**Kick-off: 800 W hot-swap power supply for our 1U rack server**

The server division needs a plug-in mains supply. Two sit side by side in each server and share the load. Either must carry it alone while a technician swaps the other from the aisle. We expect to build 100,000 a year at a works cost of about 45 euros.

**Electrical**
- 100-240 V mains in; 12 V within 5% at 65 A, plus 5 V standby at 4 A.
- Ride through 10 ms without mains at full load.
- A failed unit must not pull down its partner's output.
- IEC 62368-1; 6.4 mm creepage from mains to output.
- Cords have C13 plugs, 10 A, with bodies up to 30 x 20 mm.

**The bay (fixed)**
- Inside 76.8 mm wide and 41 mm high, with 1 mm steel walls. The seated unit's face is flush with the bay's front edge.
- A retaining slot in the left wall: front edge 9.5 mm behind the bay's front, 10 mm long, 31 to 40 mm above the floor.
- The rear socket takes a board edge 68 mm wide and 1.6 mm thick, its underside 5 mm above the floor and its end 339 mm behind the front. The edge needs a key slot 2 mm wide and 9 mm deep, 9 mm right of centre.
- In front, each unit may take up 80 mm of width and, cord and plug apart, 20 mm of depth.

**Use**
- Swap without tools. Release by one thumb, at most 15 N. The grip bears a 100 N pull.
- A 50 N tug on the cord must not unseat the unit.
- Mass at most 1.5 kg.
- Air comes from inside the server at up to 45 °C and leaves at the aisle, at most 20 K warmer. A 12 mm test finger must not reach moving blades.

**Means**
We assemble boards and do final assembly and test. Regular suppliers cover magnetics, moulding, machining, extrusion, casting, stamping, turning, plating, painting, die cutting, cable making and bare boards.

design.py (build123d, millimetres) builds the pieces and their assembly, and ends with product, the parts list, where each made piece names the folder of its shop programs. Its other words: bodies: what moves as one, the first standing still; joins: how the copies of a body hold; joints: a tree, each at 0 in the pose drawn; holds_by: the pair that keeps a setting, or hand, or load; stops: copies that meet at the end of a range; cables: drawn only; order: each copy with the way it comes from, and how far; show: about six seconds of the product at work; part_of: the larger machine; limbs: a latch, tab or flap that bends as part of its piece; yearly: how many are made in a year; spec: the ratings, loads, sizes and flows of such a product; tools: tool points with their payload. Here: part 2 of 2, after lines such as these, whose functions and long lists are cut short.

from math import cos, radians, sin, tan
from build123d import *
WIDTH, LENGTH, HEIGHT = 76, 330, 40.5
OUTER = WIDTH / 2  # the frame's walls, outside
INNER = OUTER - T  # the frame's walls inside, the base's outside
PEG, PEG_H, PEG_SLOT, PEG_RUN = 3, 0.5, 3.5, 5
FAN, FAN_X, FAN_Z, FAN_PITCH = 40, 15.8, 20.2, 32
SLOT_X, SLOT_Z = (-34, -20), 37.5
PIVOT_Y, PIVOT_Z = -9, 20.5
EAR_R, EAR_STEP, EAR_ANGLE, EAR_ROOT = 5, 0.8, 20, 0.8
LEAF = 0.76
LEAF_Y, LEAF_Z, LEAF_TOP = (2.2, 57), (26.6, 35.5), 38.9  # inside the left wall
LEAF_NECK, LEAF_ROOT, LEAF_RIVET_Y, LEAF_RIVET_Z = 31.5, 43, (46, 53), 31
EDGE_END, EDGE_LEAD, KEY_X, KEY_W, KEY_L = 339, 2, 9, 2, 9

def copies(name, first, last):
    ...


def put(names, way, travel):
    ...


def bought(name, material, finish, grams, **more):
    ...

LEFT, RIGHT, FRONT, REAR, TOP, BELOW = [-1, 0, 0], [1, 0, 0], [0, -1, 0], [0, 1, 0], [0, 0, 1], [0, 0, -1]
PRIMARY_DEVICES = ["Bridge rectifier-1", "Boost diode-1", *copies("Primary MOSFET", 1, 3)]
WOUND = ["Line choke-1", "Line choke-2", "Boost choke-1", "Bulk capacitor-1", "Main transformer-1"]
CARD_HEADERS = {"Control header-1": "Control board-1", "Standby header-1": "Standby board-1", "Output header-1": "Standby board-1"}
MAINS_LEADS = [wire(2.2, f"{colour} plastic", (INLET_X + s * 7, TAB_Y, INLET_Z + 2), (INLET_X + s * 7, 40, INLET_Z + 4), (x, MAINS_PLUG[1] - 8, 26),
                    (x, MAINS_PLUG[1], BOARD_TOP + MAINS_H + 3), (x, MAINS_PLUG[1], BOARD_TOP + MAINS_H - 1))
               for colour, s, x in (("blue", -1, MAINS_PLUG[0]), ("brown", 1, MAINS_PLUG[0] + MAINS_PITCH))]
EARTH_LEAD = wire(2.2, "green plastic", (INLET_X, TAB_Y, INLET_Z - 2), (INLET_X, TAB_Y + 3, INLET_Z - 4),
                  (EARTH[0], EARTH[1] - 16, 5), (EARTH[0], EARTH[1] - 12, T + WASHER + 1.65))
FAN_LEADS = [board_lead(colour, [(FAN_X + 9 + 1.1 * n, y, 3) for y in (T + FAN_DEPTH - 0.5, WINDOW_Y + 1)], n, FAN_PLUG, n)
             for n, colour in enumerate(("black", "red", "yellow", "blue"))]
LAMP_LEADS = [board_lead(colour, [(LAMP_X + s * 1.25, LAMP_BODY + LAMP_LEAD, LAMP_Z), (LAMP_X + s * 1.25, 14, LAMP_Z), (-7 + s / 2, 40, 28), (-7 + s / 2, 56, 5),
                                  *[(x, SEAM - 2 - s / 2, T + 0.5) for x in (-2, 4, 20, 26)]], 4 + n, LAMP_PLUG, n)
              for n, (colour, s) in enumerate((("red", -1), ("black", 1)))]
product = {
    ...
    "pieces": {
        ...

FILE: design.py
        "Standby header": bought("angled pin header 1 x 6, 2.54 mm, two pins left out", "brass in PBT", "black plastic", 0.4),
        "Output header": bought("angled pin header 1 x 6, 2.54 mm", "brass in PBT", "black plastic", 0.5),
        "Line choke": bought("common-mode choke 2 x 1 mH 10 A, 1 W loss", "ferrite and copper", "copper", 28),
        "Boost choke": bought("PFC choke 300 uH 10 A on a powder ring, 5 W loss", "iron powder and copper", "copper", 65),

        "Bulk capacitor": bought("electrolytic capacitor 470 uF 450 V 105 C, 30 x 50", "aluminium", "#20242c plastic", 50),
        "Main transformer": bought("LLC transformer PQ35/25, 16:1+1, with its resonant inductance, 9 W loss", "ferrite and copper", "#3a3a3c plastic", 110),
        "Bridge rectifier": bought("bridge rectifier 25 A 600 V, 7 W loss", "epoxy and copper", "black plastic", 7),
        "Boost diode": bought("silicon carbide diode 10 A TO-247, 4 W loss", "epoxy and copper", "black plastic", 6),
        "Primary MOSFET": bought("superjunction MOSFET 600 V 65 mOhm TO-247, 5 W loss", "epoxy and copper", "black plastic", 6),
        "Sink pin": bought("knurled heat sink solder pin 2 mm", "brass, tinned", "tin", 0.3),
    },
    "bodies": {"case": ["Base-1"], "handle": ["Handle-1"], "outlet rotor": ["Outlet rotor-1"], "inlet rotor": ["Inlet rotor-1"]},
    "joins": [
        *[[f"Standoff-{n}", "Base-1", "press"] for n in range(1, 9)], ["Earth stud-1", "Front frame-1", "press"],
        ["Clinch nut-1", "Front panel-1", "press"],
        *[[rivet, "Front frame-1", "stake"] for rivet in copies("Pivot rivet", 1, 2)],
        *[[rivet, "Front panel-1", "stake"] for rivet in copies("Panel rivet", 1, 4)],
        *[[rivet, "Latch spring-1", "stake"] for rivet in copies("Latch rivet", 1, 2)],
        ["Thumb tab-1", "Latch spring-1", "overmould"],
        ["Mains inlet-1", "Front panel-1", "snap"], ["Lamp bezel-1", "Front panel-1", "snap"], ["Status LED-1", "Lamp bezel-1", "press"],
        ["Fan film-1", "Front frame-1", "glue"], ["Lead sleeve-1", "Insulating liner-1", "glue"],
        ["Insulating liner-1", "Base-1", "glue"], ["Cover liner-1", "Cover-1", "glue"],
        *[[pin, "Primary heat sink-1", "press"] for pin in copies("Sink pin", 1, 2)],
        *[[part, "Main board-1", "solder"] for part in [*PRIMARY_DEVICES, *WOUND, *CARD_HEADERS, *copies("Sink pin", 1, 2)]],
        *[[header, card, "solder"] for header, card in CARD_HEADERS.items()],
    ],
    "joints": [
        {"name": "handle", "type": "hinge", "on": "case", "moves": "handle", "at": [0, PIVOT_Y, PIVOT_Z], "axis": LEFT, "range": [-4.8, 171],
         "holds_by": ["Wave washer-1", "Handle-1"]},
        {"name": "outlet rotor", "type": "hinge", "on": "case", "moves": "outlet rotor", "at": [FAN_X, 0, FAN_Z], "axis": FRONT},
        {"name": "inlet rotor", "type": "hinge", "on": "case", "moves": "inlet rotor", "at": [FAN_X, 0, FAN_Z], "axis": REAR},
    ],
    # the leaf bends along its length, so its barb draws in 3.5 mm
    "limbs": [{"name": "latch", "of": "Latch spring-1", "box": [[-OUTER - 4, -15, LEAF_Z[0] - 1], [SLOT_X[1], LEAF_ROOT, HEIGHT]],
               "at": [-INNER + LEAF / 2, LEAF_ROOT, LEAF_RIVET_Z], "axis": TOP, "range": [0, 7.5], "with": ["Thumb tab-1"]}],
    "stops": [{"joint": "latch", "at": 7.5, "between": ["latch", "Front panel-1"]},
              {"joint": "handle", "at": -4.8, "between": ["Handle-1", "Mains inlet-1"]}, {"joint": "handle", "at": 171, "between": ["Handle-1", "Thumb tab-1"]}],
    "cables": [*MAINS_LEADS, EARTH_LEAD, *FAN_LEADS, *LAMP_LEADS],
    "order": [
        {"group": "primary", "steps": [
            {"put": ["Primary heat sink-1"]}, put(copies("Sink pin", 1, 2), BELOW, 10), put("Primary thermal pad-1", LEFT, 10),
            put(PRIMARY_DEVICES, LEFT, 10), put(copies("Device washer", 1, 5), LEFT, 10), put(copies("Device screw", 1, 5), LEFT, 15)]},
        {"group": "control", "steps": [{"put": ["Control board-1"]}, put("Control header-1", LEFT, 10)]},
        {"group": "standby", "steps": [{"put": ["Standby board-1"]}, put(["Standby header-1", "Output header-1"], RIGHT, 10)]},
        {"group": "converter", "steps": [
            {"put": ["Main board-1"]}, put(WOUND, TOP, 40), *[put(f"@{group}", TOP, 40) for group in ("primary", "control", "standby")]]},
        {"group": "front", "steps": [
            {"put": ["Front frame-1"]}, put("Earth stud-1", BELOW, 15),
            {"group": "panel", "steps": [{"put": ["Front panel-1"]}, put("Clinch nut-1", BELOW, 5)]}, put("@panel", TOP, 45),
            put(copies("Panel rivet", 1, 2), LEFT, 10), put(copies("Panel rivet", 3, 4), RIGHT, 10),
            {"put": ["Latch spring-1", "Thumb tab-1"], "path": [[3.5, 0, 0], [0, 0, 2], [7, 0, 0], [0, 0, 20]]}, put(copies("Latch rivet", 1, 2), LEFT, 10),
            put("Mains inlet-1", FRONT, 45), put("Lamp bezel-1", FRONT, 20), put("Status LED-1", REAR, 15),
            put("Toothed washer-1", TOP, 45), put("Earth lug-1", TOP, 45), put("Earth nut-1", TOP, 45),
            {"put": ["Fan frame-1", "Outlet rotor-1", "Inlet rotor-1"], "from": TOP, "travel": 45}, put(copies("Fan screw", 1, 4), FRONT, 20),
            put("Handle-1", FRONT, 30), put(copies("Wave washer", 1, 2), FRONT, 20), put("Pivot rivet-1", RIGHT, 6), put("Pivot rivet-2", LEFT, 10)]},
        {"put": ["Base-1"]}, put(copies("Standoff", 1, 8), BELOW, 10), put("Insulating liner-1", TOP, 45),
        put("@front", FRONT, 30), put(copies("Case screw", 7, 8), LEFT, 10), put(copies("Case screw", 9, 10), RIGHT, 10),
        put("Lead sleeve-1", TOP, 45), put("@converter", TOP, 45), put(copies("Board screw", 1, 8), TOP, 45),
        {"group": "lid", "steps": [{"put": ["Cover-1"]}, put("Cover liner-1", BELOW, 40)]},
        {"put": ["@lid"], "path": [[0, PEG_RUN, 0], [0, 0, 40]]}, put(copies("Case screw", 3, 4), LEFT, 10), put(copies("Case screw", 5, 6), RIGHT, 10),
        put("Top plate-1", TOP, 10), put(copies("Case screw", 1, 2), TOP, 10), put("Fan film-1", TOP, 10),
    ],
    "show": [
        {"light": True, "seconds": 0.5}, {"move": {"outlet rotor": 1440, "inlet rotor": 1440}, "seconds": 2, "steady": True},
        {"move": {"handle": 90}, "seconds": 1.2}, {"move": {"latch": 7}, "seconds": 0.6}, {"move": {"latch": 0}, "seconds": 0.5},
        {"move": {"handle": 0}, "seconds": 1.2},
    ],
    "spec": {
        "size": [WIDTH + 2 * EAR_STEP, EDGE_END - PIVOT_Y + EAR_R, HEIGHT], "grams": 1300, "volts": 230, "watts": 800,
        "mates": [["Mains inlet-1", "C14"], ["Fan frame-1", "fan 40"], ["Front panel-1", "fan 40 seat"]],
        "swap": {"pull": FRONT, "grip": "Handle-1", "release": "latch", "tools": False},
        "air": {"in": REAR, "watts": 80, "rise": 15},
        "loads": [{"on": "Handle-1", "newtons": 100, "way": FRONT, "at": [0, PIVOT_Y, PIVOT_Z]}],
    },
}
